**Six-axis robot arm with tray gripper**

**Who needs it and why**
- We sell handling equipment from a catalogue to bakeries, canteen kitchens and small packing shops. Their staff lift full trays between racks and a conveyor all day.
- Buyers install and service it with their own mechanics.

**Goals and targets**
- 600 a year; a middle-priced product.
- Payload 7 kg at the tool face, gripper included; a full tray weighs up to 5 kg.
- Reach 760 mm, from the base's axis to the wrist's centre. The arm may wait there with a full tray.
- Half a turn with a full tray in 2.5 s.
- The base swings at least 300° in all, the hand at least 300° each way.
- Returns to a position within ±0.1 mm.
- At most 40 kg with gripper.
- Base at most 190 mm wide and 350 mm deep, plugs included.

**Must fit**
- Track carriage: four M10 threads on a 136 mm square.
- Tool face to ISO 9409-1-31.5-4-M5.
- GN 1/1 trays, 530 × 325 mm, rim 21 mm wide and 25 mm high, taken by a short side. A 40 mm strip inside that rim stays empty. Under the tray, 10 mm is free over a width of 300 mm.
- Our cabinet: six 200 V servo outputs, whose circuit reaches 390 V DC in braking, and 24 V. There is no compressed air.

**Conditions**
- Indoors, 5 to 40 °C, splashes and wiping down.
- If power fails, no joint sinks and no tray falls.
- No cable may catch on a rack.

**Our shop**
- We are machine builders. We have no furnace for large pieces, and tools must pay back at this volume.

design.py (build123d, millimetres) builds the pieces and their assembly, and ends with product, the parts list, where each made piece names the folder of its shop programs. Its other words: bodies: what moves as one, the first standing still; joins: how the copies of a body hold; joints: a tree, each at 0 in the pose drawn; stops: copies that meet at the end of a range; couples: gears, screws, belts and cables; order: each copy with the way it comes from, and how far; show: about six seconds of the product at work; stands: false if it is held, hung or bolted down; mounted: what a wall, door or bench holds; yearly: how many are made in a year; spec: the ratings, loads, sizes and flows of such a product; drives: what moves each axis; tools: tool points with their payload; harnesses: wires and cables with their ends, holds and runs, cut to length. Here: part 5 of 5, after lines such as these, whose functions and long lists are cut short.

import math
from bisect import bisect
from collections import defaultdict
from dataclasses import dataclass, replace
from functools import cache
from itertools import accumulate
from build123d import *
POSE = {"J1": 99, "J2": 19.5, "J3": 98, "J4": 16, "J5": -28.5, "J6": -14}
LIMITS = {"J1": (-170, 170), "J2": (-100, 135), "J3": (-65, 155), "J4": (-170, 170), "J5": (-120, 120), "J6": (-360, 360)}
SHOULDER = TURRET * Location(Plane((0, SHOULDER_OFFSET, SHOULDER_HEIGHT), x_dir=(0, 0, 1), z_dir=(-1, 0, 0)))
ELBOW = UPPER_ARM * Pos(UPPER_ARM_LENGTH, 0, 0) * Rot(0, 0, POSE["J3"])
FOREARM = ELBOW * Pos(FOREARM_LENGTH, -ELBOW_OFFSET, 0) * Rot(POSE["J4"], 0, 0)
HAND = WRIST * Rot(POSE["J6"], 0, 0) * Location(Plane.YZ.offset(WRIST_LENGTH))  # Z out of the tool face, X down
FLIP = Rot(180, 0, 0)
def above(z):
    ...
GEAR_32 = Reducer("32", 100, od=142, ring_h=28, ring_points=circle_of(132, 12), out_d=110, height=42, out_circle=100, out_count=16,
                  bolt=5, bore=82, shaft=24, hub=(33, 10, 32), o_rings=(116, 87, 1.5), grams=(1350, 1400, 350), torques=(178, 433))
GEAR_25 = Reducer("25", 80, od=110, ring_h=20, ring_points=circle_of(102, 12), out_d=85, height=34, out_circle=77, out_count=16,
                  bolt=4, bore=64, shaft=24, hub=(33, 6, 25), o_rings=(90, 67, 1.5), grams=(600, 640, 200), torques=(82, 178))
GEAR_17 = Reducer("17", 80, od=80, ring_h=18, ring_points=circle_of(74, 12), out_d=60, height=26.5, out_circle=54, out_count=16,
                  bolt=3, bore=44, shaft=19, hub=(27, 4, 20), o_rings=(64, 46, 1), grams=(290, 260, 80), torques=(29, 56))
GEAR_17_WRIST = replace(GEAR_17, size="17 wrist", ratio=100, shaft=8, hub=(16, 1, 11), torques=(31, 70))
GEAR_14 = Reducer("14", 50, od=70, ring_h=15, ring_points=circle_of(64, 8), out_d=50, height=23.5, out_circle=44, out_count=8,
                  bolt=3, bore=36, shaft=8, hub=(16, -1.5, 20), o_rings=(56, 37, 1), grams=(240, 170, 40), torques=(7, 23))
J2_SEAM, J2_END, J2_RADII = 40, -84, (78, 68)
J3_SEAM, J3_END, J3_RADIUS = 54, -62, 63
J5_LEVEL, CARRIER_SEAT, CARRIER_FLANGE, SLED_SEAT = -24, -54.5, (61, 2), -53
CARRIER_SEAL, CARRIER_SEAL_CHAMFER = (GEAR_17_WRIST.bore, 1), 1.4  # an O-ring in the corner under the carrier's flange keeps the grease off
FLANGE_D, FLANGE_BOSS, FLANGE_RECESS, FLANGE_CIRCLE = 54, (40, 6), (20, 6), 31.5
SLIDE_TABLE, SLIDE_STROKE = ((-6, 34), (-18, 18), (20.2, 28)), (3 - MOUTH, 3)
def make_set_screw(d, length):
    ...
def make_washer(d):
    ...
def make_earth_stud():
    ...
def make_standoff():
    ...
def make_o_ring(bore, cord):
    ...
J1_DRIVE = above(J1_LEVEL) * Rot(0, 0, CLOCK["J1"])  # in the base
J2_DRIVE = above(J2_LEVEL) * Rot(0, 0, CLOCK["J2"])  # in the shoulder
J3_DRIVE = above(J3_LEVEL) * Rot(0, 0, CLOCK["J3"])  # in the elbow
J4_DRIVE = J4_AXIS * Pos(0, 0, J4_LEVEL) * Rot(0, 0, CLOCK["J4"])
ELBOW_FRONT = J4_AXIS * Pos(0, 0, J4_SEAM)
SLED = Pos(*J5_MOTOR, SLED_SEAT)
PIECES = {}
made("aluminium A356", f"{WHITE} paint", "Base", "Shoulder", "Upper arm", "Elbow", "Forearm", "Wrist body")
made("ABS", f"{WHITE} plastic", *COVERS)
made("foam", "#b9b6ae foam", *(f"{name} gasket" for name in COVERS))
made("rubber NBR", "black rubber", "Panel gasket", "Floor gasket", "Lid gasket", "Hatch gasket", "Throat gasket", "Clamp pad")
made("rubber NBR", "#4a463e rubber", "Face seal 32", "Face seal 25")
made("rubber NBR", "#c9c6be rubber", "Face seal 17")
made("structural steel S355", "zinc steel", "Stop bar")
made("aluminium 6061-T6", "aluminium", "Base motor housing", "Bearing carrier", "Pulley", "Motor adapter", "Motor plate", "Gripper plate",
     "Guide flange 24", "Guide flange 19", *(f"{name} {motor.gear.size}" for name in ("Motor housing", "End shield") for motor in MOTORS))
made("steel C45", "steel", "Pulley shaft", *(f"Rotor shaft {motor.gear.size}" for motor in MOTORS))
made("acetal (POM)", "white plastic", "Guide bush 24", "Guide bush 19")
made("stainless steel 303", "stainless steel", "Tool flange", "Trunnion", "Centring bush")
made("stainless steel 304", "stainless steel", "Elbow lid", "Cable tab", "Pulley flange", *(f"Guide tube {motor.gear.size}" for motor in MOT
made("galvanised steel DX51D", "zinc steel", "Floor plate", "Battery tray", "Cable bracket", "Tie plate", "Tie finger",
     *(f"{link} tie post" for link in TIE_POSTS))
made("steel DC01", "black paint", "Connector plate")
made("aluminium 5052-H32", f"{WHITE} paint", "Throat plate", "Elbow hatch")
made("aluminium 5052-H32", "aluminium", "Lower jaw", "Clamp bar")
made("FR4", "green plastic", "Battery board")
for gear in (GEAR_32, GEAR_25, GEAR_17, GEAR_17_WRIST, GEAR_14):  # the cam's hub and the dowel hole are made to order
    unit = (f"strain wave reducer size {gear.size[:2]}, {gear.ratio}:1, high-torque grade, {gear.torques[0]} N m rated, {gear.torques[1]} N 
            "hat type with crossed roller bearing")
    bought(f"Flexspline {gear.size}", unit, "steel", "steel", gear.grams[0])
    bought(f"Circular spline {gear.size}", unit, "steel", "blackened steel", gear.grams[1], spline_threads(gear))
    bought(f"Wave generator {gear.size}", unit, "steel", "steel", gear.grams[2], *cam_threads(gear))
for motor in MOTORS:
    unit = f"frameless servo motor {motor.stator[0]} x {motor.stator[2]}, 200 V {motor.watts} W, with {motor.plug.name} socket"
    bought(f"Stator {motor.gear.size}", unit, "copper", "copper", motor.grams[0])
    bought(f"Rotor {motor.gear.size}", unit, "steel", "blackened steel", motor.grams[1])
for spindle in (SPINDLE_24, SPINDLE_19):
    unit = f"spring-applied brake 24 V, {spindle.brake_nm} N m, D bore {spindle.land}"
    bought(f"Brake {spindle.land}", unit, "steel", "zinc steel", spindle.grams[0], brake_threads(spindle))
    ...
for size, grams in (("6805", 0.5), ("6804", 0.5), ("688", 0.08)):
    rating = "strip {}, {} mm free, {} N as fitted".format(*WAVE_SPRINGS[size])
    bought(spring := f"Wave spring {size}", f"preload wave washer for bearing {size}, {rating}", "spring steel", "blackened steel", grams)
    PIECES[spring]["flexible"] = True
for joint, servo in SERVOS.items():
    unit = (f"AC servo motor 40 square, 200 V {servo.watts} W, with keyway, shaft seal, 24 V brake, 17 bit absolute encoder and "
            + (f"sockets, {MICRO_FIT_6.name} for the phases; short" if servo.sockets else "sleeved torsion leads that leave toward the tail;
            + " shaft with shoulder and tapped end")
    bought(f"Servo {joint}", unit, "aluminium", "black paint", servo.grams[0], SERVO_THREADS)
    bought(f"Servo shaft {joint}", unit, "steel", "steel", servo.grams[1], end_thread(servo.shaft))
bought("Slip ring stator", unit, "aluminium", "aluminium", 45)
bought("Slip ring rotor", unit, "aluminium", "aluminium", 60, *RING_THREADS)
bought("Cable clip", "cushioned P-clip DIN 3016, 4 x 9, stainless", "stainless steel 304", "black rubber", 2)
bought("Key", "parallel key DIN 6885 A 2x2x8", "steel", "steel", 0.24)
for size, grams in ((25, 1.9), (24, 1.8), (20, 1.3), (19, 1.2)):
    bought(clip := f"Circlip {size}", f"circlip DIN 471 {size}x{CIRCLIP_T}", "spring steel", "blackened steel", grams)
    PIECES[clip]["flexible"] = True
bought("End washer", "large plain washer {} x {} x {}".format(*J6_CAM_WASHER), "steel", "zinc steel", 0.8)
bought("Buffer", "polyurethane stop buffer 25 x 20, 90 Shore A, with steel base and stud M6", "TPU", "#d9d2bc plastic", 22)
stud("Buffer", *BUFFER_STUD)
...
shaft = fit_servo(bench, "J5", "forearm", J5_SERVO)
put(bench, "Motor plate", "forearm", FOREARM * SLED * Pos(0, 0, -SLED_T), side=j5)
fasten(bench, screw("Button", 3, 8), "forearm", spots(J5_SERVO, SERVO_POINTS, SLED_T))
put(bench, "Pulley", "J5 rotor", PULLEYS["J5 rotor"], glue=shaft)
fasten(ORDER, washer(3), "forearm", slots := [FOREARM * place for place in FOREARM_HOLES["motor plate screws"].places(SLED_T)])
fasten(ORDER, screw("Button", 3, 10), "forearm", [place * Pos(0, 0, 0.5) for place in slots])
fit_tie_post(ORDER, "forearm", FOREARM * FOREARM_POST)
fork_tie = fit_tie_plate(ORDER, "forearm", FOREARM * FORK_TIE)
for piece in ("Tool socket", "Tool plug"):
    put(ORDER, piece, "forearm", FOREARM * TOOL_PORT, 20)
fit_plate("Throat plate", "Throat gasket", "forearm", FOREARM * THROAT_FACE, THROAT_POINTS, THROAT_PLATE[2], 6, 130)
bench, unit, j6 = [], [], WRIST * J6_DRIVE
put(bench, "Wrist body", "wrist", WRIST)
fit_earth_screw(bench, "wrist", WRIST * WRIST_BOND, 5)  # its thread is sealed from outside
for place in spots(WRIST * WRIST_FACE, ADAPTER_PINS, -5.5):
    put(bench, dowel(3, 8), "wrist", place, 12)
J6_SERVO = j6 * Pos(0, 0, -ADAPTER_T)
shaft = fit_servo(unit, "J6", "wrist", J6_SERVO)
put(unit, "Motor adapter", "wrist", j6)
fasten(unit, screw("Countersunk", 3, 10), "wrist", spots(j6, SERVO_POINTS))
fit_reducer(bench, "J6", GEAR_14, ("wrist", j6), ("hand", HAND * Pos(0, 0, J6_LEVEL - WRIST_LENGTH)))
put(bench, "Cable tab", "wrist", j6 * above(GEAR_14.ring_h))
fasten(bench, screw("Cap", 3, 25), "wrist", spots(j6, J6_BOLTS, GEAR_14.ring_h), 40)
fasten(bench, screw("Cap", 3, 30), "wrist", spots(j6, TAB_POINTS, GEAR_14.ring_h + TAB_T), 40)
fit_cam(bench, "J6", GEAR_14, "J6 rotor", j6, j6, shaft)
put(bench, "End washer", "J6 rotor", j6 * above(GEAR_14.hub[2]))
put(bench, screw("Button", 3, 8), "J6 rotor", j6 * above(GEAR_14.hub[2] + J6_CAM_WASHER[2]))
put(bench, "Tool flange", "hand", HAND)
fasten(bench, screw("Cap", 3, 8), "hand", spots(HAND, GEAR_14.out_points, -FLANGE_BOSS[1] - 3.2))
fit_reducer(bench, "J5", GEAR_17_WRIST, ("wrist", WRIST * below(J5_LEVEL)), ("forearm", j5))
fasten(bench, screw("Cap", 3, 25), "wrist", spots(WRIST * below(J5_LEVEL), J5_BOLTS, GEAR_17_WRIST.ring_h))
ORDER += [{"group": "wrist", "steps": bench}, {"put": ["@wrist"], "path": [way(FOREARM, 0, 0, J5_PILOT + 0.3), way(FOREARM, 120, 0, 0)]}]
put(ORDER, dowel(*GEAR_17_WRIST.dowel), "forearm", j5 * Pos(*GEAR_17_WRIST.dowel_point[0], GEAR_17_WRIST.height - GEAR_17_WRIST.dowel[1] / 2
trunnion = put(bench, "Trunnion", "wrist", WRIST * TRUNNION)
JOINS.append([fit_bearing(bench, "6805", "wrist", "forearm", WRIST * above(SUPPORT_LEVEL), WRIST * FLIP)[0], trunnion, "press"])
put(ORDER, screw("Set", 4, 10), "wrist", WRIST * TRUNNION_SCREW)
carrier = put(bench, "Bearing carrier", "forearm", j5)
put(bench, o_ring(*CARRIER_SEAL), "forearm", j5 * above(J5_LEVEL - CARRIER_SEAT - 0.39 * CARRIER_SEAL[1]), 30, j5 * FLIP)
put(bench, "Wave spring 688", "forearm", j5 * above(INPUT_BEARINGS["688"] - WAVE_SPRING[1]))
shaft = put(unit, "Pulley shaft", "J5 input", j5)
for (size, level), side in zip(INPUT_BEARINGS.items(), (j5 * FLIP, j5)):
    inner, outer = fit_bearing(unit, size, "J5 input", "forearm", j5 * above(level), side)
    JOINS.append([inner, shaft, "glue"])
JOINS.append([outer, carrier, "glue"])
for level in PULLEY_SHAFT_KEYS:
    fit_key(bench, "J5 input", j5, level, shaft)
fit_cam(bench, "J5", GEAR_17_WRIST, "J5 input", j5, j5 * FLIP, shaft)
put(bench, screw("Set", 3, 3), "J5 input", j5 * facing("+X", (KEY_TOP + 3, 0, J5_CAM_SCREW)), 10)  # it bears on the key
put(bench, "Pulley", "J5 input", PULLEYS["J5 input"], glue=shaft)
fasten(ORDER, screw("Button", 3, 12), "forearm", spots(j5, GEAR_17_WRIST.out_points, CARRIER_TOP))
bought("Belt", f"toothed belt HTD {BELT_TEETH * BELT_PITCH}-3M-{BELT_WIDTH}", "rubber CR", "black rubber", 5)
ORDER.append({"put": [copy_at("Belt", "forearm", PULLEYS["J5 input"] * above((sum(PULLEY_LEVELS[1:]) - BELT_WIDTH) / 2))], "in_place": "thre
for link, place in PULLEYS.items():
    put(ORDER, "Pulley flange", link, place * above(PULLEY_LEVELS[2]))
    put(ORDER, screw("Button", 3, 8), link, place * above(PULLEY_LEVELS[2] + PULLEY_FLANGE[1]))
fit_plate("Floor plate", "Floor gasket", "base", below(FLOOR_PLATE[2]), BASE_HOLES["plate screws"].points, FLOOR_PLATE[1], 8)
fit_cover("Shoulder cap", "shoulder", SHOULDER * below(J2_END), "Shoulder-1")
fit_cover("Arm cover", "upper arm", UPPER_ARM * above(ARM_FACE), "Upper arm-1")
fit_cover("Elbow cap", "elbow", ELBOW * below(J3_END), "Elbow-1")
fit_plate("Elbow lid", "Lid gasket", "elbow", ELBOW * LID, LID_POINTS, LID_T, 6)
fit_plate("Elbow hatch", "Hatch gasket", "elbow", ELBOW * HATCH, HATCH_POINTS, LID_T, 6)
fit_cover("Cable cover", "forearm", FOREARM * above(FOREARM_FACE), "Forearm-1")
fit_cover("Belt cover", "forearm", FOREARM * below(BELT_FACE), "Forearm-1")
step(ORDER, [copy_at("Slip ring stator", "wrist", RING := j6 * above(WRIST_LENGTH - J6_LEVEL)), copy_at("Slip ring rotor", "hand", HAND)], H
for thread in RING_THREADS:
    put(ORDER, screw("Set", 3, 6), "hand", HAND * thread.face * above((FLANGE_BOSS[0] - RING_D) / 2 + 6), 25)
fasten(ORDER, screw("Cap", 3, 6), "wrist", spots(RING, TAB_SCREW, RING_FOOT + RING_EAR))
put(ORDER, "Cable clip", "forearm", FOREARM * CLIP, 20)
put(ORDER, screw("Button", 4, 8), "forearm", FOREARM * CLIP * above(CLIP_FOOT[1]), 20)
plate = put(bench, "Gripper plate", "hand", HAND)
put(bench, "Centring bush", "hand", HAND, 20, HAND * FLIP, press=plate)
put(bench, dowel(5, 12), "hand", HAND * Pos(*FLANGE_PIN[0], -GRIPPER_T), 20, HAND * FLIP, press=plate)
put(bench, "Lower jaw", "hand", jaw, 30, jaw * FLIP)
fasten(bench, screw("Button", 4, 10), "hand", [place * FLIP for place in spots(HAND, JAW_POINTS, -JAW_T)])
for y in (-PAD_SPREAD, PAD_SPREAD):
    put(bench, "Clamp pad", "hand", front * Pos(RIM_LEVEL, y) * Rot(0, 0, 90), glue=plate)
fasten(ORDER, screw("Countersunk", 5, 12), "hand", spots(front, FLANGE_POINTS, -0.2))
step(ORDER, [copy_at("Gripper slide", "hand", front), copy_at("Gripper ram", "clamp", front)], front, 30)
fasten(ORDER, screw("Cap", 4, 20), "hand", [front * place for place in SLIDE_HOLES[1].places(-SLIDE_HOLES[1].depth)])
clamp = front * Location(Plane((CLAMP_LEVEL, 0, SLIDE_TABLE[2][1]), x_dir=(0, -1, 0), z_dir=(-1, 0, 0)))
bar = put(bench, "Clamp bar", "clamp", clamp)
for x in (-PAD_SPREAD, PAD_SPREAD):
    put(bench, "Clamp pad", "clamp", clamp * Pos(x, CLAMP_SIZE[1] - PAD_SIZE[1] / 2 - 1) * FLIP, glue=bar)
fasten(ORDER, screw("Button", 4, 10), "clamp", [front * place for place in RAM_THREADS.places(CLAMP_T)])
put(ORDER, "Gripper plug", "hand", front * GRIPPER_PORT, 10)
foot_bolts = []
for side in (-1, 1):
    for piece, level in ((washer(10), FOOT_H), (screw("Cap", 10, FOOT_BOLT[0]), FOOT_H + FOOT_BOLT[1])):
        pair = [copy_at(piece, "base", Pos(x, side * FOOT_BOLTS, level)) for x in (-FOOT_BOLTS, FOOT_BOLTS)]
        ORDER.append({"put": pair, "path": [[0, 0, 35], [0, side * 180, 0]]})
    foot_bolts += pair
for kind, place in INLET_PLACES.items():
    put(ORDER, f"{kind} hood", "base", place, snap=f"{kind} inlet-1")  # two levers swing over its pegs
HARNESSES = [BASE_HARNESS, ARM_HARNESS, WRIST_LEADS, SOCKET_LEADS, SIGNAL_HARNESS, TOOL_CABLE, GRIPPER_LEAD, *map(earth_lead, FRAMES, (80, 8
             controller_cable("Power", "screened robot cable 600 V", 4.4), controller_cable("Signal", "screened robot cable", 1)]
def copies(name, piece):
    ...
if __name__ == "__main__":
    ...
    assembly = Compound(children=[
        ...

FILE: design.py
        *copies("Earth stud", make_earth_stud()),  # Earth stud
        *copies("O-ring 37x1", make_o_ring(37, 1)),  # O-ring 37x1
        *copies("O-ring 44x1", make_o_ring(*CARRIER_SEAL)),  # O-ring 44x1
        *copies("O-ring 46x1", make_o_ring(46, 1)),  # O-ring 46x1
        *copies("O-ring 56x1", make_o_ring(56, 1)),  # O-ring 56x1
        *copies("O-ring 64x1", make_o_ring(64, 1)),  # O-ring 64x1
        *copies("O-ring 67x1.5", make_o_ring(67, 1.5)),  # O-ring 67x1.5
        *copies("O-ring 87x1.5", make_o_ring(87, 1.5)),  # O-ring 87x1.5
        *copies("O-ring 90x1.5", make_o_ring(90, 1.5)),  # O-ring 90x1.5
        *copies("O-ring 116x1.5", make_o_ring(116, 1.5)),  # O-ring 116x1.5
        *copies("Set screw M3x3", make_set_screw(3, 3)),  # Set screw M3x3
        *copies("Set screw M3x6", make_set_screw(3, 6)),  # Set screw M3x6
        *copies("Set screw M4x10", make_set_screw(4, 10)),  # Set screw M4x10
        *copies("Set screw M6x6", make_set_screw(6, 6)),  # Set screw M6x6
        *copies("Standoff", make_standoff()),  # Standoff
        *copies("Washer M3", make_washer(3)),  # Washer M3
        *copies("Washer M8", make_washer(8)),  # Washer M8
        *copies("Washer M10", make_washer(10)),  # Washer M10
    ])


def hinge(name, on, moves, place):
    joint = {"name": name, "type": "hinge", "on": on, "moves": moves, "at": point(place), "axis": way(place)}
    return joint | ({"range": [limit - POSE[name] for limit in LIMITS[name]]} if name in LIMITS else {})


def reduction(joint, gear, follows, moving):
    """With the circular spline as the output, the cam turns once more and the same way."""
    ratio = gear.ratio + 1 if moving == "output" else -gear.ratio
    return {"follows": follows, "drive": joint, "ratio": ratio, "between": [UNITS[joint]["cam"], UNITS[joint][moving]], "unit": True}


def drive(joint, rated, peak, speed):
    return {"joint": joint, "by": [UNITS[joint]["motor"], UNITS[joint]["rotor"]], "rated": rated, "peak": peak, "speed": speed, "brake": True}


product = {
    "name": "Six-axis robot arm with tray gripper",
    "yearly": 600,
    "pieces": PIECES,
    "bodies": dict(BODIES),
    "joins": JOINS,

    # The controller keeps the ranges. J1 to J3 meet their stops 2 degrees further on; the wrist axes have none.
    # The wide gripper can reach the forearm: with it the controller's tool limit holds J5 within 90 degrees.
    "joints": [
        hinge("J1", "base", "shoulder", J1_DRIVE * above(GEAR_32.height / 2)),
        hinge("J2", "shoulder", "upper arm", SHOULDER * above(J2_SEAM)),
        hinge("J3", "upper arm", "elbow", ELBOW * above(J3_SEAM)),
        hinge("J4", "elbow", "forearm", ELBOW * ELBOW_FRONT),
        hinge("J5", "forearm", "wrist", FOREARM),
        hinge("J6", "wrist", "hand", j6 * above(GEAR_14.ring_h)),
        hinge("J1 rotor", "base", "J1 rotor", J1_DRIVE),
        hinge("J2 rotor", "shoulder", "J2 rotor", SHOULDER * J2_DRIVE),
        hinge("J3 rotor", "elbow", "J3 rotor", ELBOW * J3_DRIVE * FLIP),
        hinge("J4 rotor", "elbow", "J4 rotor", ELBOW * J4_DRIVE),
        hinge("J5 input", "forearm", "J5 input", FOREARM * above(CARRIER_SEAT)),
        hinge("J5 rotor", "forearm", "J5 rotor", FOREARM * SLED),
        hinge("J6 rotor", "wrist", "J6 rotor", J6_SERVO),
        {"name": "grip", "type": "slide", "on": "hand", "moves": "clamp", "at": point(clamp), "axis": way(clamp * FLIP), "range": list(SLIDE_STROKE)},
    ],
    "stops": [{"joint": "grip", "at": SLIDE_STROKE[0], "between": ["Gripper ram-1", "Gripper slide-1"]},
              {"joint": "grip", "at": SLIDE_STROKE[1], "between": ["Clamp pad-3", "Lower jaw-1"]}],
    "couples": [
        reduction("J1", GEAR_32, "J1 rotor", "ring"),
        reduction("J2", GEAR_32, "J2 rotor", "output"),
        reduction("J3", GEAR_25, "J3 rotor", "output"),
        reduction("J4", GEAR_17, "J4 rotor", "output"),
        reduction("J5", GEAR_17_WRIST, "J5 input", "ring"),
        {"follows": "J5 rotor", "drive": "J5 input", "between": ["Pulley-1", "Pulley-2"], "belt": "Belt-1"},
        reduction("J6", GEAR_14, "J6 rotor", "output"),
    ],
    # Motors of 2.4, 2.4, 1.3, 0.64, 0.48 and 0.32 N m, and three times that at the peak, through gearing of 75 to 80 %.
    # The amplifiers' current limits keep each axis within its reducer's rating.
    "drives": [drive("J1", 135, 330, 250), drive("J2", 175, 430, 220), drive("J3", 80, 175, 280),
               drive("J4", 29, 56, 360), drive("J5", 30, 60, 360), drive("J6", 7, 23, 550),
               {"joint": "grip", "by": ["Gripper slide-1", "Gripper ram-1"], "rated": 140, "peak": 200, "speed": 80, "brake": True}],
    "tools": [{"on": "Tool flange-1", "at": point(HAND), "payload_kg": 7}],
    "harnesses": HARNESSES,
    "order": ORDER,
    "show": [{"move": {"grip": SLIDE_STROKE[0]}, "seconds": 0.5},
             {"move": {"grip": 2}, "seconds": 0.5},
             {"move": {"J2": -25, "J3": 5, "J4": -16, "J5": 21, "J6": 14}, "seconds": 0.9},
             {"move": {"J1": -189, "J2": -15, "J3": 34, "J5": -18}, "seconds": 2},
             {"move": {"J2": 20, "J3": -16, "J5": -3}, "seconds": 0.8},
             {"move": {"grip": SLIDE_STROKE[0]}, "seconds": 0.5},
             {"move": {"J1": -110, "J2": -35, "J3": -10, "J4": 70, "J5": 70, "J6": 90}, "seconds": 1.2},
             {"move": {"J1": 0, "J2": 0, "J3": 0, "J4": 0, "J5": 0, "J6": 0, "grip": 0}, "seconds": 1.3}],
    "stands": False,
    "mounted": ["Base-1", *foot_bolts],  # on the carriage of a track, which is left out
    "spec": {"grams": 35000, "mates": [["Tool flange-1", f"PCD {FLANGE_CIRCLE}"]]},
}
